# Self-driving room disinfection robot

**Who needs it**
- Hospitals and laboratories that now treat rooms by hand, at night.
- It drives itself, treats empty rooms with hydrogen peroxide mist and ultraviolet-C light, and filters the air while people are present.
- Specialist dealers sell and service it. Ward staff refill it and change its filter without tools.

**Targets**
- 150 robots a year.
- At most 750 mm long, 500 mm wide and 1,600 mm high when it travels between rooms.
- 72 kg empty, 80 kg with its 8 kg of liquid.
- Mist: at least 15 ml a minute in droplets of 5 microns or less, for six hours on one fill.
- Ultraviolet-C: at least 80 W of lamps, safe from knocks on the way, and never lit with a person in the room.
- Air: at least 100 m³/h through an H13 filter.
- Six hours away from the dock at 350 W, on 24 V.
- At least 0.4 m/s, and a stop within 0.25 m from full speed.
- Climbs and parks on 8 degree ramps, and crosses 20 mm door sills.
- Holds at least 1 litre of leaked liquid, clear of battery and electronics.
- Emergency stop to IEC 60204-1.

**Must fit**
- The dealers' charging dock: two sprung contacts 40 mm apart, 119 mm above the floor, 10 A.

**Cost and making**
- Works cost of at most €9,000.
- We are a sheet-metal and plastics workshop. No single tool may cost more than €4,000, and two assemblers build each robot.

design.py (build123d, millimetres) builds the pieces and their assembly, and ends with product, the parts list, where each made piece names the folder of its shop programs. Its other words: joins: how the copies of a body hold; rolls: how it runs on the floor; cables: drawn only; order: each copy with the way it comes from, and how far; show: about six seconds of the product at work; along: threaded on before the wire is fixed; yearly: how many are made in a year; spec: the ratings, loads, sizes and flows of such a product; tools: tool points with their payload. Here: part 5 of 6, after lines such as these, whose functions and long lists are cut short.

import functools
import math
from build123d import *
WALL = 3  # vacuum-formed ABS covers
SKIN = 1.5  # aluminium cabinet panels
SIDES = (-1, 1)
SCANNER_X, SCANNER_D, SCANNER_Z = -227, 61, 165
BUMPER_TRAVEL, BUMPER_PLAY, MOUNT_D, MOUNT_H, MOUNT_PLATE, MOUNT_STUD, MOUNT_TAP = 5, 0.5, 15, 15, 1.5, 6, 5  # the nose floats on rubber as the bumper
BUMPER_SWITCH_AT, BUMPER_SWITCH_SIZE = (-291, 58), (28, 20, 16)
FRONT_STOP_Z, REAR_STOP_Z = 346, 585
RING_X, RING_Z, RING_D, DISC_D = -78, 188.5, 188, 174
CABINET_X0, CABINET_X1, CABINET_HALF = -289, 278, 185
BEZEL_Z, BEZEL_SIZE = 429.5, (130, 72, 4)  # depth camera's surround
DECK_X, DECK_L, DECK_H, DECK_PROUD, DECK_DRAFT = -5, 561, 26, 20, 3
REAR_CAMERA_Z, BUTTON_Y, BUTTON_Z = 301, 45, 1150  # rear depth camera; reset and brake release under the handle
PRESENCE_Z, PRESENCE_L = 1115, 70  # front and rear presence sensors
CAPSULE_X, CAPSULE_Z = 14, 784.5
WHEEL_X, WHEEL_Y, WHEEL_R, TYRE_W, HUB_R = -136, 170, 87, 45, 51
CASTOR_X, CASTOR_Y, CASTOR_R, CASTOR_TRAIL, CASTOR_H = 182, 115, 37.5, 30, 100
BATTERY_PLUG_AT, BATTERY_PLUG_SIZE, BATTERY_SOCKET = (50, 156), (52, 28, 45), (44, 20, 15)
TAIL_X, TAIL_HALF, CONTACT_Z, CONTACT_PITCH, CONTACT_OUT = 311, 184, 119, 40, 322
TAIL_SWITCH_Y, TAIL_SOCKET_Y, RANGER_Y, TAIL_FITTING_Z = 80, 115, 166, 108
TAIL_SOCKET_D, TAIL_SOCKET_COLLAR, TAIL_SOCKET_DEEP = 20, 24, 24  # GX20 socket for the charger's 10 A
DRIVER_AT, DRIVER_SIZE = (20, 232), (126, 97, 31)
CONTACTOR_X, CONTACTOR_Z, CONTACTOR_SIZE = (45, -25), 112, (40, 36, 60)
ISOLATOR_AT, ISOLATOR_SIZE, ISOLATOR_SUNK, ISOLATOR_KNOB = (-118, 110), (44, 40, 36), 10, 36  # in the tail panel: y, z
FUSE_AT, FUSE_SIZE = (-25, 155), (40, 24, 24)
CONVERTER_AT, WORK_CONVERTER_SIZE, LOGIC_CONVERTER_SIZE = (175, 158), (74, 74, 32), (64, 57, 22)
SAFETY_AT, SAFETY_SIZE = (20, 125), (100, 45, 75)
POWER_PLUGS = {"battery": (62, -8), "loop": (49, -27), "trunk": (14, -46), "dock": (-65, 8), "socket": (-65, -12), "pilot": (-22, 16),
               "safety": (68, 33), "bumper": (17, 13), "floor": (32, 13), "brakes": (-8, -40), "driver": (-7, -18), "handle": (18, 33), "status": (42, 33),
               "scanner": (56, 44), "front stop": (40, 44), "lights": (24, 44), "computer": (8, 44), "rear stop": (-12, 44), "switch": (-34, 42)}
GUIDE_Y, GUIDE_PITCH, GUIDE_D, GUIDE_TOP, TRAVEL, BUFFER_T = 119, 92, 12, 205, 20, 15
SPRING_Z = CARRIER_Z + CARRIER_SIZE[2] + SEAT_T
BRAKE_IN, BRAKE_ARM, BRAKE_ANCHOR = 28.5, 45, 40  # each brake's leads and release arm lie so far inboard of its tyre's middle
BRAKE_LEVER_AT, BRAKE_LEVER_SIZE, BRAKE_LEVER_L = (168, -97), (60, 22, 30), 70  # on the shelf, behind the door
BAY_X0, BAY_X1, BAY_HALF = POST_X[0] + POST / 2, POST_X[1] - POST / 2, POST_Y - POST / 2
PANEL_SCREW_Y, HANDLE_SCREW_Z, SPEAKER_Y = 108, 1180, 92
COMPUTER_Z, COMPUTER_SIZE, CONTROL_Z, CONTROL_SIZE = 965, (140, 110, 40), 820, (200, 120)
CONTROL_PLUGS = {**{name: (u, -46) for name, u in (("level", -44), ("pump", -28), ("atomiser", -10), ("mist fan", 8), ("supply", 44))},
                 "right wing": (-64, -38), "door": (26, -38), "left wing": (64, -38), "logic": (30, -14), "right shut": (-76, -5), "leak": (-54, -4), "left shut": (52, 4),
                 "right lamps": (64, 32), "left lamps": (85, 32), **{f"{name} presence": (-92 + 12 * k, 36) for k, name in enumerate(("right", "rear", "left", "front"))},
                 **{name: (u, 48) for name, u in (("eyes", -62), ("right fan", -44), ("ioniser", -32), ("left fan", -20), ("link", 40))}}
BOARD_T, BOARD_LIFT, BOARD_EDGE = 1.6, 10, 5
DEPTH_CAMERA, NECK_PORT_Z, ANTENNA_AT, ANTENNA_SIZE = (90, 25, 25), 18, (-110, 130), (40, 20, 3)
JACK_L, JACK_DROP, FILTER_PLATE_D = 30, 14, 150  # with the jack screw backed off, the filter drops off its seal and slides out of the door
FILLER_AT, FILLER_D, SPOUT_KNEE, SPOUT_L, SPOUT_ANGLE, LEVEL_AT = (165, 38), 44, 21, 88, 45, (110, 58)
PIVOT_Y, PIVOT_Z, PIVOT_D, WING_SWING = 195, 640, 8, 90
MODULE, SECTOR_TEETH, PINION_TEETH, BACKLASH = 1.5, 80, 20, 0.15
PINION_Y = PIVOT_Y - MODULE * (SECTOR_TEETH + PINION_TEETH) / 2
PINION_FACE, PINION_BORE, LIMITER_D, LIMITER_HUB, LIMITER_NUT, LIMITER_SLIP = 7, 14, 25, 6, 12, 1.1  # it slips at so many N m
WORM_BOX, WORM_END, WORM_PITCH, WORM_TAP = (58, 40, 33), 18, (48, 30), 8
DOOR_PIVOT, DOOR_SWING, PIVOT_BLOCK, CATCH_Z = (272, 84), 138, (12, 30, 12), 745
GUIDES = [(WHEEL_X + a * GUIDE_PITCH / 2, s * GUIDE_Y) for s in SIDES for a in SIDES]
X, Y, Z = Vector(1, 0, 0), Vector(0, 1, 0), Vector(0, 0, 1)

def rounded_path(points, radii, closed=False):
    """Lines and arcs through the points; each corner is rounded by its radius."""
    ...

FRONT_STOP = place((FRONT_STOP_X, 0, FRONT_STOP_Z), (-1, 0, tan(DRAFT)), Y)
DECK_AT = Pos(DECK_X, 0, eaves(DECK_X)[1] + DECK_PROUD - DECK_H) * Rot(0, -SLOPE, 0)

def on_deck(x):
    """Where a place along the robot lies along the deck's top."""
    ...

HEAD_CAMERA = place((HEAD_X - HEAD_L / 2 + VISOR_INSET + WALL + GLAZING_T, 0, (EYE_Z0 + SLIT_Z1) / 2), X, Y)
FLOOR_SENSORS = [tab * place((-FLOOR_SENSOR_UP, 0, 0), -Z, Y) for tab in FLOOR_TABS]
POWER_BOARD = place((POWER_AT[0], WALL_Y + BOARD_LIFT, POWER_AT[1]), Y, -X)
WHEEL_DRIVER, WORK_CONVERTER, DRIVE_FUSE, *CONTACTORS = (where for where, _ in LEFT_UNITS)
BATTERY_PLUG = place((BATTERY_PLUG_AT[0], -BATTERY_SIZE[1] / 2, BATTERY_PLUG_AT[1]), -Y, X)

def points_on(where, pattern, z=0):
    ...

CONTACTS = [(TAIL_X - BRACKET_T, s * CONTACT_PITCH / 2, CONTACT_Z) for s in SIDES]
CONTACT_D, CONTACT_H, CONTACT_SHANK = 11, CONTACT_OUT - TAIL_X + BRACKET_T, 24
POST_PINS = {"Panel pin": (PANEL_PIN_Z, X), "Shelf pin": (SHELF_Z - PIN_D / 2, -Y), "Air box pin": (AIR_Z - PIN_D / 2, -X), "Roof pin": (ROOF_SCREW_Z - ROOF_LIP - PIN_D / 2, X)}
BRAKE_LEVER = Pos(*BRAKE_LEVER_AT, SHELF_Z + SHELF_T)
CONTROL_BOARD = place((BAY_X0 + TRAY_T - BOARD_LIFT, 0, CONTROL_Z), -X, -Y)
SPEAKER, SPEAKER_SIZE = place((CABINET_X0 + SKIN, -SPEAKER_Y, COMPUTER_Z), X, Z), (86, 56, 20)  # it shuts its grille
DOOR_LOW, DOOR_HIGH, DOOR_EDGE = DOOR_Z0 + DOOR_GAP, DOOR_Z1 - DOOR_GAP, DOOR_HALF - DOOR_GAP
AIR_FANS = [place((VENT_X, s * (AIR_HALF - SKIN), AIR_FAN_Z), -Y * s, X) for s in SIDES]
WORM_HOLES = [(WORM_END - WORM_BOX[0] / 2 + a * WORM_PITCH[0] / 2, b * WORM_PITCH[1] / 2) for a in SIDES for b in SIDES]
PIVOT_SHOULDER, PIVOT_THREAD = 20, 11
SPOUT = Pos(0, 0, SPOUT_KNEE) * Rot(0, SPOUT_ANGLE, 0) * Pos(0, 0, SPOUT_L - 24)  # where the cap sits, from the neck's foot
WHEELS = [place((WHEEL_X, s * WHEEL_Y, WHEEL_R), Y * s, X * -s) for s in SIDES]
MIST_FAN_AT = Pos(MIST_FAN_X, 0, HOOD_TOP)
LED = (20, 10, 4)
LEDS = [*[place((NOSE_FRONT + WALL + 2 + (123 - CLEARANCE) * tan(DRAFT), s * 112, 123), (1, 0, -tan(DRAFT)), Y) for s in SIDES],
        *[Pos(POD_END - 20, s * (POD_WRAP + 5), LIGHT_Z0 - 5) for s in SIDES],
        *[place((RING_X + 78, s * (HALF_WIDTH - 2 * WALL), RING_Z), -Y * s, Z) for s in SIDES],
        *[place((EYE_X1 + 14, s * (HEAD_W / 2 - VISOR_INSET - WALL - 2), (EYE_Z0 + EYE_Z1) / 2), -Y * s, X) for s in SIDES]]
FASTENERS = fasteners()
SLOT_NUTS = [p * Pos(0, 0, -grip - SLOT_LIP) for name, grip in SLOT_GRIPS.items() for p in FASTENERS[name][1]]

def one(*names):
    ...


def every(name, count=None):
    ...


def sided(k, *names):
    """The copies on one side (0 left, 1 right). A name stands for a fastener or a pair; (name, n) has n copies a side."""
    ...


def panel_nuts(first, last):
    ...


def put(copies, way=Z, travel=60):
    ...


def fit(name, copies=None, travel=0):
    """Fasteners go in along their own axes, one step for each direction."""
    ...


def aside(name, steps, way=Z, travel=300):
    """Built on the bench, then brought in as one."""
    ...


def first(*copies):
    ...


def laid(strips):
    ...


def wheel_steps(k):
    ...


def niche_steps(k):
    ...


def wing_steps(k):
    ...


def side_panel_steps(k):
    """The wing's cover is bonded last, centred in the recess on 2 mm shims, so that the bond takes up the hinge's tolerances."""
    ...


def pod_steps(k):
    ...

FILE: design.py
def assembly_order():
    steps = first("Floor plate-1") + aside("castor bridge", first("Castor bridge-1") + fit("Castor nut"))
    for k, hand in enumerate(NAMES):
        wall = first(f"Chassis wall {hand}-1") + fit("Spring bridge nut", sided(k, "Spring bridge nut")) + fit("Top nut", every("Top nut")[k::2])
        wall += fit("Power board standoff") + fit("Wall unit nut", every("Wall unit nut")[-4:]) if k else fit("Wall unit nut", every("Wall unit nut")[:-4])
        steps += aside(f"{hand} wall", wall, Z, 400)
    steps += put("Battery stop-1", -X, 140) + put("Scanner plate-1", -X, 100) + put("Bulkhead-1", -X, 100)
    for k in (0, 1):
        steps += put(sided(k, "Castor plate", "Castor fork", "Castor wheel"), -Z, 110) + wheel_steps(k)
    steps += fit("Castor screw") + fit("Guide foot screw") + fit("Spring bridge screw")

    steps += put("Battery cradle-1", -Z) + fit("Cradle screw") + put("Battery-1", Z, 340)
    steps += aside("battery clamp", first("Battery clamp-1") + fit("Battery clamp nut") + put("Battery pad-1", -Z), Z, 100) + fit("Battery clamp screw")
    steps += put(one("Wheel driver", "Work converter", "Drive fuse", "Battery plug") + every("Contactor", 2), -Y, 120) + put(one("Safety relay", "Logic converter"), Y, 120) + fit("Wall unit screw")
    for k, sensor in enumerate(FLOOR_SENSORS):
        steps += put(sided(k, "Floor sensor"), Plane(sensor).z_dir, 45) + put(panel_nuts(14 + k, 14 + k), -Plane(sensor).z_dir, 45)
        steps += put(sided(k, "Bumper switch", "Bumper switch plunger"))
    steps += fit("Bumper switch screw") + put("Power board-1", Y, 120) + fit("Power board screw")
    steps += put(one("Laser scanner base", "Laser scanner window"), Z, 240) + fit("Scanner screw") + put("Notch ceiling-1", Z, 140) + fit("Ceiling screw")
    tail = first("Tail panel-1") + fit("Isolator standoff") + put("Contact block-1", -X) + fit("Contact block screw") + put(every("Charge contact", 2), X) + fit("Contact nut")
    tail += put(one("Main switch", "Charging socket", "Drain coupling") + every("Rear ranger", 2), X) + put(panel_nuts(1, 4) + one("Charging socket nut"), -X) + put("Battery isolator-1", -X) + fit("Isolator screw")
    steps += aside("tail", tail, X, 80) + fit("Tail screw")
    nose = first("Nose-1") + put("Nose light left-1", (0.7, 0.7, 0)) + put("Nose light right-1", (0.7, -0.7, 0)) + put(every("LED module", 2), X)
    for k, (bracket, nut) in enumerate(zip(every("Nose bracket", 4), every("Nose nut")), 1):
        nose += aside(bracket, first(bracket) + fit("Nose nut", [nut]), -Z, 60) + put([f"Nose mount {part}-{k}" for part in ("stud", "rubber", "base")], -Z, 30)
    steps += aside("nose", nose, -X, 260) + fit("Nose screw")

    frame = first("Chassis top-1") + fit("Shoulder nut") + fit("Strap nut") + laid(every("Top edge guard", 2))
    frame += put(every("Frame post", 4)) + fit("Post bolt") + put(every("Slot nut", len(SLOT_NUTS)), Z, 800) + fit("Panel pin") + fit("Shelf pin") + fit("Roof pin")
    steps += aside("frame", frame) + fit("Top screw")
    shoulder = first("Shoulder-1") + put(one("Front stop button body", "Front stop button head"), Plane(FRONT_STOP).z_dir) + put("Panel nut-5", -Plane(FRONT_STOP).z_dir)
    shoulder += put(sided(0, ("Pod grommet", 2)), -Y, 20) + put(sided(1, ("Pod grommet", 2)), Y, 20)
    steps += aside("shoulder", shoulder, Z, 1100) + fit("Shoulder screw")

    tray = first("Drip tray-1") + put("Spill pipe-1", -Z, 90) + put(one("Drain grommet", "Leak sensor") + every("Tank pad", 2), Z, 140)
    tank = first("Tank-1") + put("Drain outlet-1", -Z) + put("Filler neck-1") + put("Filler cap-1", Plane(SPOUT).z_dir)
    tank += put(one("Overflow grommet", "Hose grommet", "Level grommet")) + put("Level switch-1", Z, 220)
    steps += aside("drip tray", tray, Z, 1150) + aside("tank", tank, Z, 850) + put("Tank strap-1", Z, 850) + fit("Strap screw")
    steps += [{"put": ["Drain hose-1"], "in_place": "threaded"}, {"put": every("Drain clamp", 2), "in_place": "opened"}]
    steps += pod_steps(0) + pod_steps(1) + fit("Skirt screw")
    shelf = first("Mist shelf-1") + fit("Basin nut") + fit("Brake lever nut") + fit("Pump nut") + laid(["Shelf edge guard-1"]) + put("Dosing pump-1", -Z, 80) + fit("Pump screw")
    steps += aside("mist shelf", shelf, Z, 600) + fit("Shelf screw") + put(one("Brake lever body", "Brake lever arm")) + fit("Brake lever screw")
    basin = first("Mist basin-1") + put("Overflow pipe-1", -Z, 100) + put("Atomiser seal-1", Z, 100) + put("Atomiser-1", Z, 100) + put("Atomiser nut-1", -Z)
    steps += aside("basin", basin, Z, 650) + [{"put": [hose], "in_place": "threaded"} for hose in one("Suction hose", "Feed hose")]
    steps += niche_steps(0) + niche_steps(1) + wing_steps(0) + wing_steps(1)
    hood = first("Mist hood-1") + put("Mist stub-1") + put(one("Mist fan frame", "Mist fan rotor")) + put("Fan inlet-1") + fit("Mist fan screw")
    hood += put(every("Mist fan nut")[2:], -Z, 140) + put("Splash baffle-1", -Z, 140) + put(every("Mist fan nut")[:2], -Z, 140)
    hood += put("Hood sleeve-1") + put("Riser clamp-1", Z, 150) + put("Riser clamp-2")
    steps += put("Basin gasket-1", Z, 550) + aside("hood", hood, Z, 550) + fit("Basin screw")

    tray = first("Board tray-1") + fit("Module nut") + fit("Control board standoff") + laid(["Tray edge guard-1"])
    tray += put(one("Control board", "Computer", "Mist intake"), -X)
    steps += aside("board tray", tray + fit("Control board screw") + fit("Module screw"), Z, 500) + fit("Tray screw") + fit("Air box pin")
    steps += [{"put": ["Intake hose-1"], "in_place": "threaded"}, {"put": every("Intake clamp", 2), "in_place": "opened"}]
    air = first("Air box-1") + fit("Air box nut") + put("Riser grommet-1") + put("Air box grommet-1", -X) + put("Ioniser-1", Z, 160) + fit("Ioniser screw")
    air += put(sided(0, "Air fan frame", "Air fan rotor"), Z, 160) + put(sided(1, "Air fan frame", "Air fan rotor"), Z, 160) + fit("Air fan screw")
    air += put("Vent collar-1", -Y) + put("Vent collar-2", Y) + put(one("Filter seal", "Filter stop"), -Z)
    air += aside("stirrup", first("Filter holder-1") + fit("Jack nut") + put("Filter plate-1", Z, 260), -Z, 20) + fit("Filter screw")
    steps += aside("air purifier", air, Z, 440) + fit("Air box screw") + fit("Niche tab screw")
    steps += [{"put": ["HEPA filter-1"], "path": [[0, 0, -9], [220, 0, 0]], "aside": {"Filter plate-1": [0, 0, -9.5]}}] + put("Filter jack screw-1", -Z, JACK_L + 4)

    visor = first("Visor-1") + put("Eye lens left-1", Y) + put("Eye lens right-1", -Y) + put("LED module-7", Y) + put("LED module-8", -Y) + put("Visor glazing-1", Z, 90) + put("Head camera-1", X)
    duct = first("Mist spreader-1") + put("Head sleeve-1", -Z) + put("Riser clamp-4", -Z) + put("Riser clamp-3", -Z) + put("Mist riser-1", -Z)
    head = first("Head shell-1") + put(every("Outlet seal", 2) + every("Head pillar", 4), -Z, 140) + fit("Pillar insert")
    head += aside("mist duct", duct, -Z, 140) + aside("visor", visor, -Z, 500) + put("Head frame-1", -Z, 400) + put("Head dish-1", -Z, 400)
    down = -Plane(DECK_AT).z_dir
    deck = first("Deck-1") + put(one("Touch screen", "Wi-Fi antenna", "Neck seal"), down) + laid(["Deck seal-1"]) + put(every("Deck post front", 2) + every("Deck post rear", 2), -Z) + fit("Deck insert") + put("Head collar-1")
    top = first("Roof-1") + fit("Handle bracket nut") + put("Roof seal-1", -Z) + put("Neck-1") + put("Neck grommet-1", -X)
    top += aside("deck", deck, Z, 120) + fit("Deck screw") + aside("head", head, Z, 420) + fit("Neck screw")
    steps += aside("top", top, Z, 320) + fit("Roof screw")
    steps += aside("handle bracket", first("Handle bracket-1") + fit("Handle nut"), X, 80) + fit("Handle bracket screw") + side_panel_steps(0) + side_panel_steps(1)

    front = first("Front panel-1") + put(["Camera bezel-1", "Presence sensor-3"], -X, 80) + put(one("Depth camera", "Speaker", "Intake seal") + panel_nuts(12, 12), X, 80)
    steps += aside("front", front, -X, 100) + fit("Front panel screw")
    rear = first("Rear surround-1") + put(every("Door pivot block", 2), -X) + aside("catch bracket", first("Catch bracket-1") + fit("Catch nut"), -X, 60)
    rear += put(one("Rear facing", "Sill left", "Sill right"), X, 100) + put(one("Rear stop button body", "Rear stop button head"), X) + put("Rear stop button nut-1", -X)
    rear += put(one("Reset button", "Brake release button") + ["Presence sensor-4"], X, 80) + put(panel_nuts(6, 7) + panel_nuts(13, 13) + ["Depth camera-2"], -X, 80)
    rear += put("Door catch-1", X) + fit("Catch screw") + put("Door washer-1", Z, 20)
    rear += aside("door", first("Rear door-1") + put(one("Strike plate", "Door pull"), -X), X, 60) + fit("Door pin")
    return steps + aside("rear", rear, X, 120) + fit("Rear panel screw") + put(every("Handle post", 2), X) + put("Handle-1", Plane(DECK_AT).x_dir, 100) + fit("Handle screw")

def joins():
    def pairs(kind, hosts, copies):
        """The copies are shared out evenly among the hosts."""
        return [[copy, hosts[k * len(hosts) // len(copies)], kind] for k, copy in enumerate(copies)]

    def both(name):
        return every(name, 2)

    def handed(name):
        return [f"{name} {hand}-1" for hand in NAMES]

    walls, pods, panels = handed("Chassis wall"), handed("Side pod"), handed("Side panel")
    out = pairs("weld", ["Floor plate-1"], walls + one("Castor bridge", "Battery stop"))  # MIG stitches
    out += [[wall, plate, "weld"] for wall in walls for plate in one("Castor bridge", "Bulkhead", "Scanner plate")]
    out += pairs("weld", ["Drip tray-1"], ["Spill pipe-1"]) + pairs("weld", ["Rear surround-1"], both("Door pivot block") + ["Catch bracket-1"])  # TIG
    out += pairs("weld", one("Mist hood", "Mist basin", "Tank", "Tank"), one("Mist stub", "Overflow pipe", "Filler neck", "Drain outlet"))  # hot air and spin welds
    for name, hosts in (("Castor nut", ["Castor bridge-1"]), ("Spring bridge nut", walls), ("Power board standoff", walls[1:]), ("Rear panel nut", every("Rear bracket", 4)),
                        ("Top nut", walls * 3), ("Wall unit nut", walls[:1] * 7 + walls[1:] * 2), ("Battery clamp nut", ["Battery clamp-1"]), ("Shoulder nut", ["Chassis top-1"]), ("Strap nut", ["Chassis top-1"]),
                        ("Drive nut", both("Drive bracket")), ("Stop nut", both("Drive bracket")), ("Front panel nut", every("Panel bracket", 4)),
                        ("Handle bracket nut", ["Roof-1"]), ("Catch nut", ["Catch bracket-1"]), ("Handle nut", ["Handle bracket-1"]), ("Jack nut", ["Filter holder-1"]),
                        ("Nose nut", every("Nose bracket", 4)), ("Skirt nut", every("Pod bracket", 4)), ("Isolator standoff", ["Tail panel-1"]),
                        ("Brake lever nut", ["Mist shelf-1"]), ("Module nut", ["Board tray-1"]), ("Control board standoff", ["Board tray-1"]),
                        ("Ballast nut", both("Lamp niche")), ("Niche nut", both("Lamp niche")), ("Niche lamp standoff", both("Lamp niche")), ("Air box nut", ["Air box-1"]),
                        ("Wing lamp standoff", both("Wing reflector")), ("Basin nut", ["Mist shelf-1"]), ("Pump nut", ["Mist shelf-1"]),
                        ("Pillar insert", every("Head pillar", 4)), ("Deck insert", both("Deck post front") + both("Deck post rear")), ("Cap insert", both("Cap post")),
                        ("Door pin", both("Door pivot block")), *[(name, every("Frame post", 4)) for name in POST_PINS]):
        out += pairs("press", hosts, every(name))
    out += pairs("glue", both("Wheel carrier"), every("Linear bush", 4))  # retaining compound
    out += pairs("press", both("Drive bracket"), every("Pivot bush", 4))
    out += pairs("press", every("Guide post", 4), every("Bump stop", 4)) + pairs("press", every("Guide post", 4), every("Droop buffer", 4))
    out += pairs("press", ["Tank-1"], one("Overflow grommet", "Hose grommet", "Level grommet")) + [["Level switch-1", "Level grommet-1", "press"]]
    out += pairs("press", ["Dosing pump-1"], one("Suction hose", "Feed hose")) + [["Feed hose-1", "Mist basin-1", "press"]]
    out += pairs("press", one("Air box", "Air box", "Neck", "Drip tray") + both("Lamp niche"), one("Riser grommet", "Air box grommet", "Neck grommet", "Drain grommet") + both("Niche grommet"))
    out += pairs("press", ["Shoulder-1"], every("Pod grommet", 4)) + pairs("snap", every("Pod grommet", 4), every("Pod stud", 4))
    out += pairs("press", one("Hood sleeve", "Head sleeve", "Drain hose"), one("Mist stub", "Mist riser", "Mist riser", "Mist spreader", "Drain outlet", "Drain coupling"))
    out += pairs("press", ["Intake hose-1"], one("Mist intake", "Fan inlet"))
    out += pairs("clamp", one("Hood sleeve", "Head sleeve", "Drain hose", "Intake hose"), every("Riser clamp", 4) + both("Drain clamp") + both("Intake clamp"))
    out += pairs("press", ["Battery-1"], ["Battery plug-1"])
    out += pairs("press", one("Chassis top", "Chassis top", "Mist shelf", "Board tray"), both("Top edge guard") + one("Shelf edge guard", "Tray edge guard"))
    out += pairs("clamp", every("Lamp clip", 4), every("UV lamp", 4))
    out += pairs("rests", both("Tank pad") + one("Battery cradle", "Filter plate"), one("Tank", "Tank", "Battery", "HEPA filter"))  # strap, clamp and jack screw press them home
    for hosts, copies in (
            (["Nose-1"], handed("Nose light") + every("Nose bracket", 4)), (pods, every("Pod bracket", 4)), (pods, both("Light ring")), (pods, handed("Tail light")),
            (both("Light ring"), both("Side disc")), ([copy for pair in zip(both("Side disc"), pods) for copy in pair], every("Pod stud", 4)),
            (both("Lamp niche"), both("Wing switch")), (both("Wing cover"), both("Wing magnet")), (handed("Nose light") + handed("Tail light") + both("Light ring") + handed("Eye lens"), every("LED module", 8)),
            (panels, both("Capsule bezel")), (panels, both("Vent seal")), (panels, handed("Trim rail")), (panels, both("Side inlay")), (both("Lower cap"), both("Cap post")),
            (both("Wing reflector"), both("Wing cover")), (both("Wing reflector"), both("Lamp window")), (one("Front panel", "Camera bezel", "Rear surround"), ["Camera bezel-1"] + both("Depth camera")),
            (["Rear surround-1"], handed("Sill") + ["Rear facing-1"]), (["Rear door-1"], one("Strike plate", "Door pull")), (["Front panel-1"], one("Speaker", "Intake seal")),
            (["Chassis top-1"], ["Drip tray-1"]), (["Drip tray-1"], both("Tank pad") + ["Leak sensor-1"]),
            (one("Battery clamp", "Air box", "Roof"), one("Battery pad", "Filter seal", "Roof seal")), (["Air box-1"], both("Vent collar") + ["Filter stop-1"]),
            (["Deck-1"], one("Touch screen", "Wi-Fi antenna", "Head collar", "Deck seal", "Neck seal") + both("Deck post front") + both("Deck post rear")),
            (["Head shell-1"], one("Mist spreader", "Visor", "Head frame") + both("Outlet seal") + every("Head pillar", 4)),
            (["Visor-1"], handed("Eye lens") + one("Visor glazing", "Head frame")), (["Visor glazing-1"], ["Head camera-1"])):
        out += pairs("glue", hosts, copies)
    return out


def made(material, finish, *names):
    return {n: {"folder": n.lower().replace(" ", "_"), "material": material, "finish": finish} for n in names}


def bought(what, material, finish, grams, *threads):
    return {"bought": what, "material": material, "finish": finish, "grams": grams, **({"threads": list(threads)} if threads else {})}


def thread(male, d, pitch, z0, z1, x=0, y=0):
    return {"male": male, "d": d, "pitch": pitch, "from": [x, y, z0], "to": [x, y, z1]}


NAMES = ("left", "right")
LIGHT, DARK, METALLIC, BLUE, BLACK = "#dcdde0 paint", "#45474a paint", "#85888c paint", "#1f7fd0 plastic", "black plastic"
HUB_MOTOR = "hub servo motor 6.5 inch 24 V 200 W, 8 N m, 20 N m peak, with 4096 count encoder and 7 N m brake for 20 to 30 V with release arm"
CASTOR = "equipment castor, 75 mm black rubber wheel, 100 high, plate for four M6, 60 kg"
WING_MOTOR = "worm gear motor 24 V 10 rpm, 3.5 N m, 58 x 40, shaft 8 mm, with Hall encoder"
TORQUE_LIMITER = f"friction torque limiter 25 mm, bore 8, sleeve 14, set to {LIMITER_SLIP} N m"
SCANNER = "2D laser scanner 24 V 3 W, 25 m, Ethernet"
NOSE_MOUNT = "rubber buffer mount 15 x 15 M4, chloroprene, 6 N/mm in shear, stud 6 mm and tapped hole 5 deep"
BUMPER_SWITCH = "plunger limit switch 24 V 3 A, 2 NC with positive opening, 3 N, trips at 1.5 mm, 6 mm travel"
BRAKE_CONTROL = "over-centre release lever with two Bowden cables and a 24 V switch, 2 NC"
HOSE_CLIP = "worm-drive hose clip 40 to 60, band 9 x 0.7"
BIG_FAN, SMALL_FAN = "120 mm fan with brushless motor 24 V 8 W, 5400 rpm, 190 m3/h, 260 Pa", "60 mm fan with brushless motor 24 V 2.4 W, 38 m3/h, IP68"
STOP_16, STOP_22 = (f"emergency stop button {d} mm, {head} mm head, twist release, 2 NC" for d, head in ((16, 22), (22, 31)))
LOCKED = [f"{job} screw" for job in ("Castor", "Axle", "Nose", "Guide head", "Guide foot", "Spring bridge", "Battery clamp", "Cradle", "Top", "Strap",
                                     "Drive", "Stop", "Motor", "Limiter set", "Sector", "Knuckle")] + ["Post bolt"]  # what the wheels shake or a drive turns
PATCHED = ["Wall unit screw", "Isolator screw", "Bumper switch screw"]  # liquid thread lock would crack the switchgear's plastic ears

PIECES = {
    **made("mild steel S235", DARK, "Floor plate", "Castor bridge", "Chassis wall left", "Chassis wall right", "Bulkhead", "Scanner plate", "Battery stop", "Battery cradle", "Chassis top"),
    **made("mild steel S235", "zinc steel", "Axle cap", "Spring bridge", "Battery clamp", "Drive bracket"),
    **made("steel C45", "nickel", "Wing sector", "Wing pinion"),
    **made("bearing steel 100Cr6", "chrome", "Guide post"),
    **made("spring steel", "zinc steel", "Wheel spring"),
    **made("stainless steel 316", "stainless steel", "Drip tray", "Spill pipe", "Tank strap", "Splash baffle", "Spring seat"),
    **made("brass C360", "nickel", "Charge contact"),
    **made("aluminium 6061-T6", "aluminium", "Wheel carrier", "Wing knuckle"),
    **made("aluminium 6061-T6", LIGHT, "Door pivot block"),
    **made("aluminium 6061-T6", METALLIC, "Handle post"),
    **made("aluminium 6063-T6", "aluminium", "Frame post"),
    **made("aluminium 6063-T6", "#2b2c2e paint", "Neck"),
    **made("aluminium 5052-H32", LIGHT, "Side panel left", "Side panel right", "Front panel", "Rear surround", "Tail panel", "Catch bracket"),
    **made("aluminium 5052-H32", DARK, "Rear door", "Notch ceiling", "Air box"),
    **made("aluminium 5052-H32", METALLIC, "Handle"),
    **made("aluminium 5052-H32", "aluminium", "Nose bracket", "Pod bracket", "Panel bracket", "Rear bracket", "Handle bracket"),
    **made("aluminium 5052-H32", "aluminium", "Mist shelf", "Board tray", "Roof", "Filter holder", "Filter plate", "Lamp niche", "Wing reflector"),
    **made("ABS", LIGHT, "Shoulder", "Side pod left", "Side pod right", "Side disc", "Wing cover", "Lower cap", "Capsule bezel", "Head shell", "Head dish"),
    **made("ABS", DARK, "Nose", "Deck"),
    **made("ABS", METALLIC, "Trim rail left", "Trim rail right", "Camera bezel"),
    **made("ABS", "white plastic", "Head pillar", "Deck post front", "Deck post rear", "Cap post"),
    **made("ABS", BLACK, "Vent collar", "Filter stop", "Head frame"),
    **made("acrylic", "#3a3c3f plastic", "Rear facing", "Side inlay"),
    **made("acrylic", "#55575a plastic", "Visor"),
    **made("acrylic", "clear", "Visor glazing"),
    **made("acrylic", BLUE, "Light ring", "Lamp window"),
    **made("resin", BLUE, "Nose light left", "Nose light right", "Tail light left", "Tail light right", "Eye lens left", "Eye lens right"),
    **made("PA12", METALLIC, "Sill left", "Sill right"),
    **made("PA12", LIGHT, "Head collar"),
    **made("PA12", "white plastic", "Mist spreader", "Mist intake", "Fan inlet"),
    **made("acetal (POM)", BLACK, "Contact block"),
    **made("HDPE", "white plastic", "Tank"),
    **made("PP", "#e8e6dc plastic", "Mist basin", "Mist hood", "Mist stub", "Mist riser", "Overflow pipe"),
    **made("silicone", "#b5523b rubber", "Basin gasket", "Atomiser seal", "Tank pad"),
    **made("foam", "black foam", "Vent seal", "Roof seal", "Filter seal", "Outlet seal", "Intake seal", "Neck seal", "Battery pad"),
    **made("FR4", "green", "Power board", "Control board"),
    **{name: {"bought": size + " with thread lock" * (name in LOCKED) + " with nylon patch" * (name in PATCHED), "finish": "stainless steel"} for name, (size, _) in FASTENERS.items() if not size.startswith(("NYLON", "INSERT"))},
    **{name: {"bought": size} for name, (size, _) in FASTENERS.items() if size.startswith(("NYLON", "INSERT"))},
    "Hub motor stator": bought(HUB_MOTOR, "steel", "steel", 1750),
    "Hub motor rotor": bought(HUB_MOTOR, "aluminium", "aluminium", 1050),
    "Drive tyre": bought(HUB_MOTOR, "rubber", "black rubber", 500),
    "Castor plate": bought(CASTOR, "zinc steel", "zinc steel", 153),
    "Castor fork": bought(CASTOR, "zinc steel", "zinc steel", 194),
    "Castor wheel": bought(CASTOR, "rubber", "black rubber", 92),
    "Linear bush": bought("linear ball bush 12 x 21 x 57, long, 657 N", "steel", "steel", 80),
    "Droop buffer": bought("rubber buffer sleeve 12 x 28 x 15", "rubber", "black rubber", 9),
    "Bump stop": bought("polyurethane bump stop sleeve 12 x 20 x 46", "rubber", "#d9a521 rubber", 12),
    "Battery": bought("LiFePO4 battery pack 25.6 V 90 Ah with protection board, CAN gauge, thermistor, 50 A fuse and shrouded socket", "steel", "#28405c paint", 18000),
    "Battery plug": bought("latching battery plug 60 V 50 A, two poles and four signal pins", "PA6", BLACK, 70),
    "Work converter": bought("potted buck-boost DC/DC converter, 18 to 36 V in, 24 V 12 A out, common minus", "aluminium", "aluminium", 290),
    "Logic converter": bought("potted buck-boost DC/DC converter, 18 to 36 V in, 24 V 3 A out, common minus", "aluminium", "aluminium", 110),
    "Wheel driver": bought("two-channel hub servo driver 24 V (20 to 36 V), 15 A, 30 A peak, CAN, quick-stop input, brake output", "aluminium", "#202020 paint", 430),
    "Battery isolator": bought("battery isolator switch 48 V 100 A, lockable", "PA6", "#b02025 plastic", 140),
    "Contactor": bought("two-pole DC contactor 48 V 80 A, coil 24 V 3 W with suppressor, mirror contact", "PA6", BLACK, 220),
    "Drive fuse": bought("bolt-down fuse 58 V 30 A in a covered holder", "PA6", BLACK, 35),
    "Safety relay": bought("safety relay 24 V 3 W, two channels, monitored reset, contacts at once and delayed 1 s", "PC", "#e8c21a plastic", 240),
    "Reset button": bought("flush push button 16 mm, 24 V 3 A, 2 NO", "stainless steel", "stainless steel", 18, thread(True, 16, 1, -14, 0)),
    "Brake release button": bought("flush push button 16 mm, 24 V 3 A, 1 NO", "stainless steel", "stainless steel", 18, thread(True, 16, 1, -14, 0)),
    "Rear ranger": bought("ultrasonic ranger M16, 24 V 0.5 W, 0.03 to 2 m, RS-485", "PBT", BLACK, 22, thread(True, 16, 1, -14, 0)),
    "Presence sensor": bought("passive infrared presence sensor M16, 24 V 0.4 W, 120 degrees, 6 m, UV-proof lens, relay shut while powered and clear",
                              "aluminium", "aluminium", 32, thread(True, 16, 1, -PRESENCE_L, 0)),
    "Floor sensor": bought("optical distance switch M16, 24 V 0.5 W, PNP 200 mA, on while the floor is nearer than 170 mm", "PBT", BLACK, 22, thread(True, 16, 1, -14, 0)),
    "Bumper switch": bought(BUMPER_SWITCH, "PBT", BLACK, 20), "Bumper switch plunger": bought(BUMPER_SWITCH, "steel", "steel", 2),
    "Nose mount base": bought(NOSE_MOUNT, "zinc steel", "zinc steel", 2.6, thread(False, 4, 0.7, 0, MOUNT_TAP)),
    "Nose mount rubber": bought(NOSE_MOUNT, "rubber", "black rubber", 2.4),
    "Nose mount stud": bought(NOSE_MOUNT, "zinc steel", "zinc steel", 2.6, thread(True, 4, 0.7, MOUNT_H, MOUNT_H + MOUNT_STUD)),
    "Brake lever body": bought(BRAKE_CONTROL, "zinc alloy", "nickel", 150), "Brake lever arm": bought(BRAKE_CONTROL, "steel", "#d8232a paint", 30),
    "Deck seal": bought("closed-cell EPDM foam strip, 6 thick and 5 wide, self-adhesive, 1,750 long", "foam", "black foam", 7),
    "Intake hose": {**bought("wire-reinforced duct hose 50 x 56, 260 long", "TPE", "black rubber", 95), "flexible": True},
    "Intake clamp": {**bought(HOSE_CLIP, "stainless steel 316", "stainless steel", 18), "flexible": True},
    "Leak sensor": bought("optical leak sensor 5 V 0.1 W, open collector", "PC", "white plastic", 8),
    "Wing switch": bought("changeover reed switch 24 V in an aluminium case", "aluminium", "aluminium", 6),
    "Wing magnet": bought("block magnet 20 x 6 x 3, N42, magnetised along its length", "steel", "nickel", 2.7),  # its poles lie along the reed
    "Pod stud": bought("self-adhesive barbed stud 6 mm", "PA6", BLACK, 2),
    "Pod grommet": bought("rubber grommet 6 x 12 x 3", "rubber EPDM", "black rubber", 1),
    "Laser scanner base": bought(SCANNER, "aluminium", "#202020 paint", 190),
    "Laser scanner window": bought(SCANNER, "PC", "#2f7fdc plastic", 60),
    "Main switch": bought("latching power switch 16 mm, 30 V 5 A", "stainless steel", "stainless steel", 18, thread(True, 16, 1, -14, 0)),
    "Charging socket": bought("circular charging socket GX20, 3 pins, 250 V 10 A", "zinc", "nickel", 20, thread(True, TAIL_SOCKET_D, 1, -14, 0)),
    "Charging socket nut": bought("panel nut M20 x 1", "brass", "nickel", 2.4, thread(False, TAIL_SOCKET_D, 1, 0, 2)),
    "Panel nut": bought("panel nut M16 x 1", "brass", "nickel", 6, thread(False, 16, 1, 0, 4)),
    "Front stop button body": bought(STOP_16, "PA6", "white plastic", 14, thread(True, 16, 1, -14, 0)),
    "Front stop button head": bought(STOP_16, "PA6", "#d8232a plastic", 4),
    "Rear stop button body": bought(STOP_22, "PA6", "white plastic", 36, thread(True, 22, 1.5, -14, 0)),
    "Rear stop button head": bought(STOP_22, "PA6", "#8c1419 plastic", 9),
    "Rear stop button nut": bought("panel nut M22 x 1.5", "PA6", BLACK, 3, thread(False, 22, 1.5, 0, 4)),
    "LED module": bought("self-adhesive blue LED module 24 V 0.5 W", "PC", "white plastic", 2),
    "Slot nut": bought("T-slot nut for 30 series profile, slot 8, M5, with sprung ball", "mild steel", "zinc steel", 8, thread(False, 5, 0.8, 1.5, -5.5)),
    "Filler neck": bought("weld-on filler neck 46 x 3, 45 degrees", "HDPE", "white plastic", 48,
                          {**thread(True, FILLER_D + 2, 3, 0, 0), **{end: list(points_on(SPOUT, [(0, 0)], z)[0]) for end, z in (("from", 6), ("to", 24))}}),
    "Drain outlet": bought("spin-weld hose barb for 9 mm hose", "HDPE", "white plastic", 3),
    "Drain hose": {**bought("silicone hose 9 x 13, 360 long", "silicone", "#eee9dc rubber", 29), "flexible": True},
    "Drain coupling": bought("self-closing quick coupling M16 x 1, barb for 9 mm hose", "PP", "white plastic", 7, thread(True, 16, 1, -14, 0)),
    "Drain clamp": {**bought("open ear clamp with interlock for 13 mm hose, band 7 x 0.6", "stainless steel 304", "stainless steel", 2), "flexible": True},
    "Riser clamp": bought(HOSE_CLIP, "stainless steel 316", "stainless steel", 18),
    "Hood sleeve": bought("silicone hose 50 x 56, 140 long", "silicone", "#eee9dc rubber", 84),
    "Head sleeve": bought("silicone hose 50 x 56, 40 long", "silicone", "#eee9dc rubber", 24),
    "Drain grommet": bought("silicone grommet 12 x 16 x 1", "silicone", "grey rubber", 1),
    "Filler cap": bought("vented screw cap 46 x 3", "PP", BLUE, 16, thread(False, FILLER_D + 2, 3, 8, 24)),
    "Level switch": bought("reed float switch 24 V, push-in, 190 mm stem, two floats for full and empty", "PP", "white plastic", 26),
    "Overflow grommet": bought("silicone grommet 16 x 20 x 4", "silicone", "grey rubber", 2),
    "Level grommet": bought("silicone grommet 20 x 24 x 4", "silicone", "grey rubber", 2),
    "Hose grommet": bought("silicone grommet 9 x 13 x 4", "silicone", "grey rubber", 1),
    "Riser grommet": bought("silicone grommet 50 x 56 x 1.5", "silicone", "grey rubber", 5),
    "Niche grommet": bought("silicone grommet 16 x 20 x 1.5", "silicone", "grey rubber", 2),
    "Neck grommet": bought("rubber grommet 16 x 20 x 3", "rubber EPDM", "black rubber", 2),
    "Air box grommet": bought("sealing grommet for three 3 mm cables, 12 x 1.5", "rubber EPDM", "black rubber", 1),
    "Top edge guard": bought("grommet strip for 3 mm sheet, 167 long", "rubber EPDM", "black rubber", 2),
    "Shelf edge guard": bought("grommet strip for 5 mm sheet, 330 long", "rubber EPDM", "black rubber", 3),
    "Tray edge guard": bought("grommet strip for 2 mm sheet, 427 long", "rubber EPDM", "black rubber", 4),
    "Dosing pump": bought("peristaltic pump 24 V 5 W, 200 ml/min", "PP", "#2d6db5 plastic", 110),
    "Suction hose": {**bought("silicone hose 6 x 9, 280 long", "silicone", "#eee9dc rubber", 11), "flexible": True},
    "Feed hose": {**bought("silicone hose 6 x 9, 85 long", "silicone", "#eee9dc rubber", 4), "flexible": True},
    "Atomiser": bought("ultrasonic atomiser 24 V 90 W, 4 discs, 1.7 MHz, 20 ml/min, with dry-run cut-out and sealed gland", "stainless steel 316", "stainless steel", 320, thread(True, 12, 1.5, -16, 0)),
    "Atomiser nut": bought("gland nut M12 x 1.5", "PA6", BLACK, 1, thread(False, 12, 1.5, 0, 4)),
    "Mist fan frame": bought(SMALL_FAN, "PBT", BLACK, 35), "Mist fan rotor": bought(SMALL_FAN, "PBT", "dark grey plastic", 25),
    "Air fan frame": bought(BIG_FAN, "PBT", BLACK, 100), "Air fan rotor": bought(BIG_FAN, "PBT", "dark grey plastic", 70),
    "Ioniser": bought("potted negative ion generator 24 V 1 W", "ABS", BLACK, 40),
    "HEPA filter": bought("HEPA filter cartridge H13, 160 x 240, 1.7 m2", "card", "white", 480),
    "Filter jack screw": bought("knurled thumb screw M6 x 30, low, head 24 x 5", "stainless steel", "stainless steel", 24, thread(True, 6, 1, 0, -JACK_L)),
    "Computer": bought("fanless navigation computer 24 V 25 W, Wi-Fi, CAN, inertial unit", "aluminium", "#202020 paint", 750),
    "Speaker": bought("sealed box speaker 8 ohm 3 W, with adhesive gasket", "ABS", BLACK, 60),
    "Depth camera": bought("USB depth camera 5 V 2.5 W", "aluminium", "#151515 paint", 72),
    "Head camera": bought("USB camera module 5 V 1 W", "ABS", BLACK, 15),
    "Touch screen": bought("7 inch touch screen 5 V 4 W", "glass", "#101418 plastic", 230),
    "Wi-Fi antenna": bought("self-adhesive Wi-Fi antenna", "FR4", BLACK, 3),
    "Lamp ballast": bought("electronic ballast 24 V DC for 2 x 24 W UV-C lamps", "aluminium", "aluminium", 160),
    "Lamp socket": bought("lamp socket 2G11", "PBT", "white plastic", 18),
    "UV lamp": bought("UV-C lamp 24 W, 2G11, 317 mm", "glass", "#cfe6ff plastic", 80),
    "Lamp clip": {**bought("spring clip for 2G11 lamps", "stainless spring steel 301", "stainless steel", 3), "flexible": True},
    "Wing motor": bought(WING_MOTOR, "zinc alloy", "nickel", 410, *[thread(False, 4, 0.7, 0, -WORM_TAP, x, y) for x, y in WORM_HOLES]),
    "Wing motor shaft": bought(WING_MOTOR, "steel", "steel", 19),
    "Torque limiter hub": bought(TORQUE_LIMITER, "steel", "blackened steel", 36, thread(True, PINION_BORE, 1, -LIMITER_NUT, 0),
                                 {**thread(False, 4, 0.7, 0, 0), **{end: [0, -y, PINION_FACE + LIMITER_HUB / 2] for end, y in (("from", LIMITER_D / 2), ("to", 4))}}),
    "Torque limiter nut": bought(TORQUE_LIMITER, "steel", "blackened steel", 26, thread(False, PINION_BORE, 1, -LIMITER_NUT, 0)),
    "Pivot bush": bought("polymer flange bearing for 8 mm, in a 10 mm bore", "acetal (POM)", "#d8c98a plastic", 0.4),
    "Pivot screw": bought("shoulder screw ISO 7379 8 x 20, M6, with thread lock", "steel", "blackened steel", 15, thread(True, 6, 1, -PIVOT_THREAD, 0)),
    "Pivot spacer": bought("spacer sleeve 8.2 x 13 x 3.5", "PA6", "white plastic", 0.3),
    "Stop spacer": bought("spacer sleeve 6.4 x 12 x 6", "stainless steel 304", "stainless steel", 4),
    "Door catch": bought("magnetic catch 1.2 kg with reed switch 24 V", "ABS", BLACK, 20),
    "Door pull": bought("flush pull for rear mounting, opening 25 x 60, 22 deep", "ABS", BLACK, 18),
    "Strike plate": bought("strike plate 40 x 14 for magnetic catch", "steel", "zinc steel", 4),
}


def mechanism():
    """Bodies, joints, drives, stops, couples and springs."""
    bodies, joints, drives, stops, couples, springs = {"chassis": ["Floor plate-1"]}, [], [], [], [], []

    def joint(name, kind, on, copies, point, axis, **more):
        bodies[name] = copies
        joints.append({"name": name, "type": kind, "on": on, "moves": name, "at": list(point), "axis": list(axis), **more})

    for k, (s, hand) in enumerate(zip(SIDES, NAMES)):
        side = lambda *names: sided(k, *names)
        carrier, wheel, wing, pinion = (f"{hand} {n}" for n in ("suspension", "wheel", "wing", "pinion"))
        # The hub motor's stator is held by the axle cap on its flat; the carrier rests on its droop buffers until the floor lifts the wheel
        joint(carrier, "slide", "chassis", side("Wheel carrier", "Axle cap", "Axle screw", ("Linear bush", 2), ("Spring seat", 2), "Hub motor stator"), (WHEEL_X, s * GUIDE_Y, WHEEL_R), Z, range=[0, TRAVEL])
        stops += [{"joint": carrier, "at": 0, "between": side("Wheel carrier", ("Droop buffer", 2))[:2]},
                  {"joint": carrier, "at": TRAVEL, "between": side(("Spring seat", 2), ("Bump stop", 2))[::2]}]
        springs += [{"copy": c, "from": [carrier, [*p, SPRING_Z]], "to": ["chassis", [*p, GUIDE_TOP]]} for c, p in zip(side(("Wheel spring", 2)), GUIDES[2 * k:])]
        joint(wheel, "hinge", carrier, side("Hub motor rotor", "Drive tyre"), (WHEEL_X, s * WHEEL_Y, WHEEL_R), -Y)
        # The brakes park the filled robot on 10 degrees (6.7 N m), and are released before it is pushed; the driver ramps at 0.8 m/s2 at most
        drives.append({"joint": wheel, "by": side("Hub motor stator", "Hub motor rotor"), "rated": 8, "peak": 20, "speed": round(math.degrees(520 / WHEEL_R)), "brake": True})
        joint(f"{hand} castor swivel", "hinge", "chassis", side("Castor fork"), (CASTOR_X, s * CASTOR_Y, CASTOR_H), Z)
        joint(f"{hand} castor wheel", "hinge", f"{hand} castor swivel", side("Castor wheel"), (CASTOR_X + CASTOR_TRAIL, s * CASTOR_Y, CASTOR_R), -Y)
        carried = side("Wing reflector", "Wing cover", "Wing magnet", "Lamp window", "Wing knuckle", "Wing sector", "Sector screw", "Knuckle screw", ("Pivot screw", 2), ("Pivot spacer", 2),
                       "Wing lamp standoff", "Wing lamp screw") + [f"{n}-{2 * k + 2}" for n in ("Lamp socket", "UV lamp", "Lamp clip")]
        joint(wing, "hinge", "chassis", carried, (CAPSULE_X, s * PIVOT_Y, PIVOT_Z), X * -s, range=[0, WING_SWING])
        stops += [{"joint": wing, "at": end, "between": side("Wing sector", "Stop screw")} for end in (0, WING_SWING)]
        joint(pinion, "hinge", "chassis", side("Wing motor shaft", "Torque limiter hub", "Torque limiter nut", "Wing pinion", "Limiter set screw"), (CAPSULE_X, s * PINION_Y, PIVOT_Z), X * -s)
        couples.append({"follows": pinion, "drive": wing, "ratio": -SECTOR_TEETH / PINION_TEETH, "between": side("Wing pinion", "Wing sector")})
        drives.append({"joint": wing, "by": side("Wing motor", "Wing motor shaft"), "rated": 4, "peak": LIMITER_SLIP * SECTOR_TEETH / PINION_TEETH, "speed": 15, "brake": True})
        joint(f"{hand} air fan", "hinge", "chassis", side("Air fan rotor"), AIR_FANS[k].position, -Y * s)
        drives.append({"joint": f"{hand} air fan", "by": side("Air fan frame", "Air fan rotor"), "rated": 0.01, "peak": 0.02, "speed": 32400})
    joint("mist fan", "hinge", "chassis", ["Mist fan rotor-1"], MIST_FAN_AT.position, Z)
    drives.append({"joint": "mist fan", "by": one("Mist fan frame", "Mist fan rotor"), "rated": 0.002, "peak": 0.004, "speed": 27000})
    joint("door", "hinge", "chassis", one("Rear door", "Strike plate", "Door pull"), (*DOOR_PIVOT, DOOR_LOW), Z, range=[0, DOOR_SWING], holds_by=one("Door catch", "Strike plate"))
    stops += [{"joint": "door", "at": 0, "between": one("Strike plate", "Door catch")}, {"joint": "door", "at": DOOR_SWING, "between": one("Rear door", "Rear facing")}]
    return {"bodies": bodies, "joints": joints, "drives": drives, "stops": stops, "couples": couples, "springs": springs}


def cable(d, *points, finish="black rubber", head=(), tail=(), bend=3.3):
    """Straight runs and bends of so many diameters' radius; head and tail name the bodies that carry its first and last points."""
    points = [Vector(p) for p in points]
    turns = [(b - a).get_angle(c - b) for a, b, c in zip(points, points[1:], points[2:])]
    edges = rounded_path(points, [0, *[bend * d * (turn > 1) * max(1, 45 / max(turn, 8)) for turn in turns], 0])
    stops = [(e @ 0, e % 0) for e in edges] + [(edges[-1] @ 1, edges[-1] % 1)]
    bodies = [*head, *["chassis"] * (len(stops) - len(head) - len(tail)), *tail]
    return {"d": d, "finish": finish, "through": [[body, [round(v, 2) for v in p], [round(v, 4) for v in way]] for body, (p, way) in zip(bodies, stops)]}


def plug(name, out, shift=0):
    """The first two points of a cable: its plug, and a point that far off the board."""
    board, (u, v) = (POWER_BOARD, POWER_PLUGS[name[6:]]) if name.startswith("power ") else (CONTROL_BOARD, CONTROL_PLUGS[name])
    return [(board * Pos(u, v + shift, BOARD_T + h)).position for h in (0, out)]


def power_cables():
    """From the battery's plug to the isolator in the tail, and back through both contactors and the fuse to the driver; the power board's leads cross over."""
    driver, under = (DRIVER_AT[1] + a * DRIVER_SIZE[1] / 2 for a in (1, -1))
    stud = lambda unit, size, u, v=0, out=20: [(unit * Pos(u, v, size[2] + h)).position for h in (0, out)]
    (in_1, out_1), (in_2, out_2) = ([stud(c, CONTACTOR_SIZE, u) for u in (10, -10)] for c in CONTACTORS)
    plus, gauge, minus = (stud(BATTERY_PLUG, BATTERY_PLUG_SIZE, u, out=34) for u in (16, 0, -16))
    pole = lambda y, x, up: [(TAIL_X - ISOLATOR_SUNK - x, ISOLATOR_AT[0] + y, ISOLATOR_AT[1] + ISOLATOR_SIZE[1] / 2 + h) for h in (0, up)]
    side, (middle, z), (l, w, _) = CONTACTOR_X[1] - CONTACTOR_SIZE[0] / 2, CONVERTER_AT, WORK_CONVERTER_SIZE
    live = [
        [*plus, (225, plus[1].Y, 170), *pole(-12, 24, 50)[::-1]],
        [*pole(12, 28, 74), (225, -140, 204), (120, -150, 204), (100, in_1[1].Y, 150), *in_1[::-1]],
        out_1 + in_2[::-1],
        [*out_2, (out_2[1].X, out_2[1].Y, FUSE_AT[1]), stud(DRIVE_FUSE, FUSE_SIZE, -10)[0]],
        [(FUSE_AT[0] + 10, -108, FUSE_AT[1] + FUSE_SIZE[1] / 2), (FUSE_AT[0] + 10, -108, under)],
        [*pole(12, 18, 100), (130, -112, 320), (70, -104, 320), (60, 0, 320), (-26, 70, 320), (-26, 130, 320), (-26, 130, 260), *plug("power battery", 28, 3.6)[::-1]]]
    return [*[cable(5.5, *points, finish="red rubber") for points in live],
            cable(5.5, *minus, (minus[1].X, minus[1].Y, 310), (minus[1].X, -108, 310), (minus[1].X, -108, driver)),
            cable(5.5, (-20, -108, driver), (-20, -108, 345), (-30, 0, 345), (-30, 122, 345), (-46, 128, 290), *plug("power battery", 26, -3.6)[::-1]),
            cable(6, (side, -140, CONTACTOR_Z), (side - 21, -140, CONTACTOR_Z), (side - 21, -140, 280), (-36, -140, 310), (-36, 138, 310), *plug("power loop", 36)[::-1]),
            # the work converter lies in that loop, behind the contactors, and takes its minus from the driver's stud
            cable(6, (CONTACTOR_X[0] + CONTACTOR_SIZE[0] / 2, -108, CONTACTOR_Z + 10), (100, -108, CONTACTOR_Z + 10), (110, -106, z - 10), (middle - l / 2, -106, z - 10)),
            cable(4, (DRIVER_AT[0] + DRIVER_SIZE[0] / 2, -104, under + 24), (110, -104, under + 24), (110, -104, z + 10), (middle - l / 2, -104, z + 10)),
            cable(3.5, *gauge, (gauge[1].X, gauge[1].Y, 300), (gauge[1].X, -108, 300), (gauge[1].X, -108, driver))]


def stop_cables():
    relay, coil, end = SAFETY_AT[0] + SAFETY_SIZE[0] / 2, CONTACTOR_SIZE[0] / 2, DRIVER_AT[0] + DRIVER_SIZE[0] / 2
    safety, button = plug("power safety", 58), CABINET_X1 - 30
    to_nose = lambda y, z: [(-100, 122, z), (-165, 116, z), (-165, 70, z), (-181.5, y, z), (-181.5, y, 190)]
    bumper = lambda y: [(BUMPER_SWITCH_AT[0] + BUMPER_SWITCH_SIZE[1] / 2 + h, y, SCANNER_Z + 8) for h in (0, 15)]
    floor = lambda k, v: [(FLOOR_SENSORS[k] * Pos(v, 0, -40 - h)).position for h in (0, 16)]
    lever = (BRAKE_LEVER * Pos(10, BRAKE_LEVER_SIZE[1] / 2, 20)).position
    return [
        cable(4, *plug("power front stop", 14), (-20, 116, 368), (-142, 116, 368), (-142, 100, 353), (-142, 40, 353), (-240, 0, 345), (FRONT_STOP * Pos(0, 0, -36)).position),
        cable(4, *plug("power rear stop", 18), (32, 120, 348), (240, 112, 348), (240, 112, 490), (245, 0, 530), (245, 0, REAR_STOP_Z - 10)),
        cable(4, (245, 0, REAR_STOP_Z + 10), (245, 0, 620), (lever.X, -50, lever.Z), (lever.X, -68, lever.Z), lever),
        cable(4, *plug("power bumper", 20), (-20, 122, 326), *to_nose(40, 326), (-230, 62, 190), *bumper(62)[::-1]),
        cable(4, *bumper(52), (-266, 52, 200), (-266, -52, 200), *bumper(-52)[::-1]),
        cable(3, *plug("power floor", 20), (-30, 122, 333), *to_nose(30, 333), (-215, 60, 190), (-228, 60, 125), (-228, 120, 125), *floor(1, 3)[::-1]),
        cable(3, *floor(1, -3), (-222, 110, 115), (-222, -110, 115), *floor(0, 3)[::-1]),
        cable(5, *plug("power handle", 24), (2, 127, 358), (229, 118, 358), (229, 112, BUTTON_Z), (229, BUTTON_Y, BUTTON_Z), (button, BUTTON_Y, BUTTON_Z)),
        cable(3, (button + 6, BUTTON_Y - 7, BUTTON_Z), (button + 6, 7 - BUTTON_Y, BUTTON_Z)),
        cable(6, *safety, (-20, safety[1].Y, 180), (-20, safety[1].Y, SAFETY_AT[1] + SAFETY_SIZE[1] / 2)),
        cable(5, (relay, 130, SAFETY_AT[1]), (105, 130, SAFETY_AT[1]), (130, 124, 224), (130, -130, 224), (105, -130, CONTACTOR_Z), (CONTACTOR_X[0] + coil, -130, CONTACTOR_Z)),
        cable(4, (CONTACTOR_X[0] - coil, -130, CONTACTOR_Z), (CONTACTOR_X[1] + coil, -130, CONTACTOR_Z)),
        cable(3.5, *plug("power driver", 14), (146, 116, 232), (146, -102, 250), (end, -102, 250)),
    ]


def release_cables():
    """Two Bowden cables from the lever behind the door, down the rear bay to the brakes' arms."""
    ends = [[(wheel * Pos(BRAKE_ARM, BRAKE_ANCHOR + up, -BRAKE_IN)).position for up in (0, rise)] for wheel, rise in zip(WHEELS, (190, 215))]
    starts = [[(BRAKE_LEVER * Pos(BRAKE_LEVER_SIZE[0] / 2 + out, y, 22)).position for out in (0, 44)] for y in (-6, 1)]
    ways = [[(234, -113, 540), (234, -113, 317)], [(243, -106, 540), (243, -106, 325), (243, 134, 325)]]
    return [cable(5, *end, *way[::-1], *start[::-1], head=[f"{hand} suspension"], bend=8) for hand, end, way, start in zip(NAMES, ends, ways, starts)]


def base_cables():
    drum, end, converter = WHEEL_R + 34, DRIVER_AT[0] - DRIVER_SIZE[0] / 2, CONVERTER_AT[1] + LOGIC_CONVERTER_SIZE[1] / 2
    x, y, ranger = WHEEL_X, WHEEL_Y - BRAKE_IN, TAIL_X - 40
    nose, tail, ring = ([LEDS[2 * n + k] for k in (0, 1)] for n in range(3))
    face = lambda led, u, out: [(led * Pos(u, 0, LED[2] + h)).position for h in (0, out)]
    socket = lambda up: [(262, TAIL_SOCKET_Y, TAIL_FITTING_Z + up), (TAIL_X - TAIL_SOCKET_DEEP, TAIL_SOCKET_Y, TAIL_FITTING_Z + up)]
    out = [
        cable(7, (x, -y, drum), (x, -y, 250), (-75, -110, 250), (end, -110, 250), head=["left suspension"] * 3),
        cable(7, (x, y, drum), (x, y, 235), (-90, 160, 280), (-122, 160, 354), (-122, -116, 354), (-85, -110, 272), (end, -110, 272), head=["right suspension"] * 3),
        cable(3, (x + 8, -y, drum - 1), (x + 8, -y, 235), (-80, -150, 300), (-10, -140, 332), (-10, 122, 332), (22, 124, 300), *plug("power brakes", 20, 1.5)[::-1], head=["left suspension"] * 3),
        cable(3, (x + 8, y, drum - 1), (x + 8, y, 225), (-80, 160, 235), (-50, 150, 180), *plug("power brakes", 24, -1.5)[::-1], head=["right suspension"] * 3),
        *[cable(3.5, *plug("power dock", 26, 2.5 * s), (172 + 4 * s, 128, 226 + 2.5 * s), (172 + 4 * s, 60, 226 + 2.5 * s), (255, p[1], p[2]), (p[0] - CONTACT_SHANK, p[1], p[2]),
                finish="red rubber" if s > 0 else "black rubber") for s, p in zip(SIDES, CONTACTS)],
        cable(5, *plug("power socket", 20), (190, 122, 206), *socket(-2)),
        cable(2.5, *plug("power pilot", 12), (190, 114, 240), *socket(3)),
        cable(5, *plug("power switch", 20), (160, 122, 262), (160, 100, 225), (160, 100, converter)),
        cable(4, (190, 100, converter), (190, 100, 222), (190, TAIL_SWITCH_Y, 236), (255, TAIL_SWITCH_Y, TAIL_FITTING_Z + 6), (262, TAIL_SWITCH_Y, TAIL_FITTING_Z + 2), (TAIL_X - 30, TAIL_SWITCH_Y, TAIL_FITTING_Z + 2)),
        cable(3, *[(u, s * (RANGER_Y - 4), z) for s in SIDES for u, z in ((ranger, TAIL_FITTING_Z), (250, TAIL_FITTING_Z), (250, 150))[::-s]]),
        cable(4, *plug("power scanner", 14), (-165, 116, 319), (-165, 60, 319), (-181.5, 8, 319), (-181.5, 8, 190), (SCANNER_X + 30, 8, 190)),
        cable(3, *plug("power lights", 56), (0, 165, RING_Z), *face(ring[1], 0, 18)[::-1]),
        cable(3, *face(nose[0], 5, 16), *face(nose[1], -5, 16)[::-1]),
    ]
    for k, s in enumerate(SIDES):  # the LED modules hang in one chain
        out.append(cable(3, *face(ring[k], 6, 36), (-50, s * 174, 206), (-245, s * 174, 206), *face(nose[k], 5 * s, 30)[::-1]))
        out.append(cable(3, *face(ring[k], -6, 30), (220, s * 180, 130), *[(tail[k] * Pos(u, 0, 2)).position for u in (-34, -LED[0] / 2)]))
    return out

def computer_cables():
    x, low, high = BAY_X0 - 24, COMPUTER_Z - COMPUTER_SIZE[1] / 2, COMPUTER_Z + COMPUTER_SIZE[1] / 2
    rising = lambda y: [(-250, y, 560), (-250, y, 835), (x, y, 885), (x, y, low)]
    under_deck = lambda along, y, down: (DECK_AT * Pos(on_deck(along), y, DECK_H - WALL - down)).position
    lens = tuple((HEAD_CAMERA * Pos(-4, 0, 14)).position)
    return [
        cable(5, *plug("power computer", 32), (-5, 140, 375), (-5, 140, 465), (-200, 109, 465), *rising(8)),  # these pass between the drip tray and the front posts
        cable(4, *plug("power status", 44), (8, 140, 375), (8, 140, 475), (-192, 109, 475), *rising(15)),
        cable(4, (CABINET_X1 - SKIN - DEPTH_CAMERA[2], 0, REAR_CAMERA_Z), (192, 0, REAR_CAMERA_Z), (192, -125, 330), (-12, -140, 350), (-12, -140, 465), (-200, -109, 465), *rising(-84)),
        cable(3, (TAIL_X - 40, -RANGER_Y - 4, TAIL_FITTING_Z), (250, -RANGER_Y - 4, TAIL_FITTING_Z), (110, -156, 300), (-24, -146, 340), (-24, -140, 455), (-208, -109, 455), *rising(-52)),
        cable(4, (0, -108, DRIVER_AT[1] + DRIVER_SIZE[1] / 2), (0, -108, 340), (0, -140, 370), (0, -140, 475), (-192, -109, 475), *rising(-76)),
        cable(4, (SCANNER_X + 30, -8, 190), (-181.5, -8, 190), (-181.5, -8, 325), (-245, -18, 325), (-245, -18, 470), *rising(-18)),
        cable(4, (CABINET_X0 + DEPTH_CAMERA[2], -4, BEZEL_Z), (-244, -4, BEZEL_Z), *rising(-4)),
        cable(4, *plug("link", 16), (BAY_X0 - 26, -CONTROL_PLUGS["link"][0], low)),
        cable(3, *plug("logic", 30), (BAY_X0 - 40, 2, 880), (x, 2, 895), (x, 2, low)),
        cable(3, (BAY_X0 - COMPUTER_SIZE[2], -20, COMPUTER_Z), (-250, -20, COMPUTER_Z), (-250, -SPEAKER_Y, COMPUTER_Z - 60), (-250, -SPEAKER_Y, COMPUTER_Z), (SPEAKER * Pos(0, 0, SPEAKER_SIZE[2])).position),
        cable(5, (x, -50, high), (x, -50, 1060), (-245, -50, 1130), under_deck(-246, -50, 9)),
        cable(4, (x, -20, high), (x, -20, 1060), (-234, -20, 1130), (-234, -4, 1206), (-130, -4, 1215), (-50, -4, 1215), (-50, *lens[1:]), lens),
        cable(2, (x, 44, high), (x, 74, 1060), (-234, 74, 1130), (-234, 74, 1204), (-110, 120, 1215), under_deck(-110, 130, 3)),
    ]
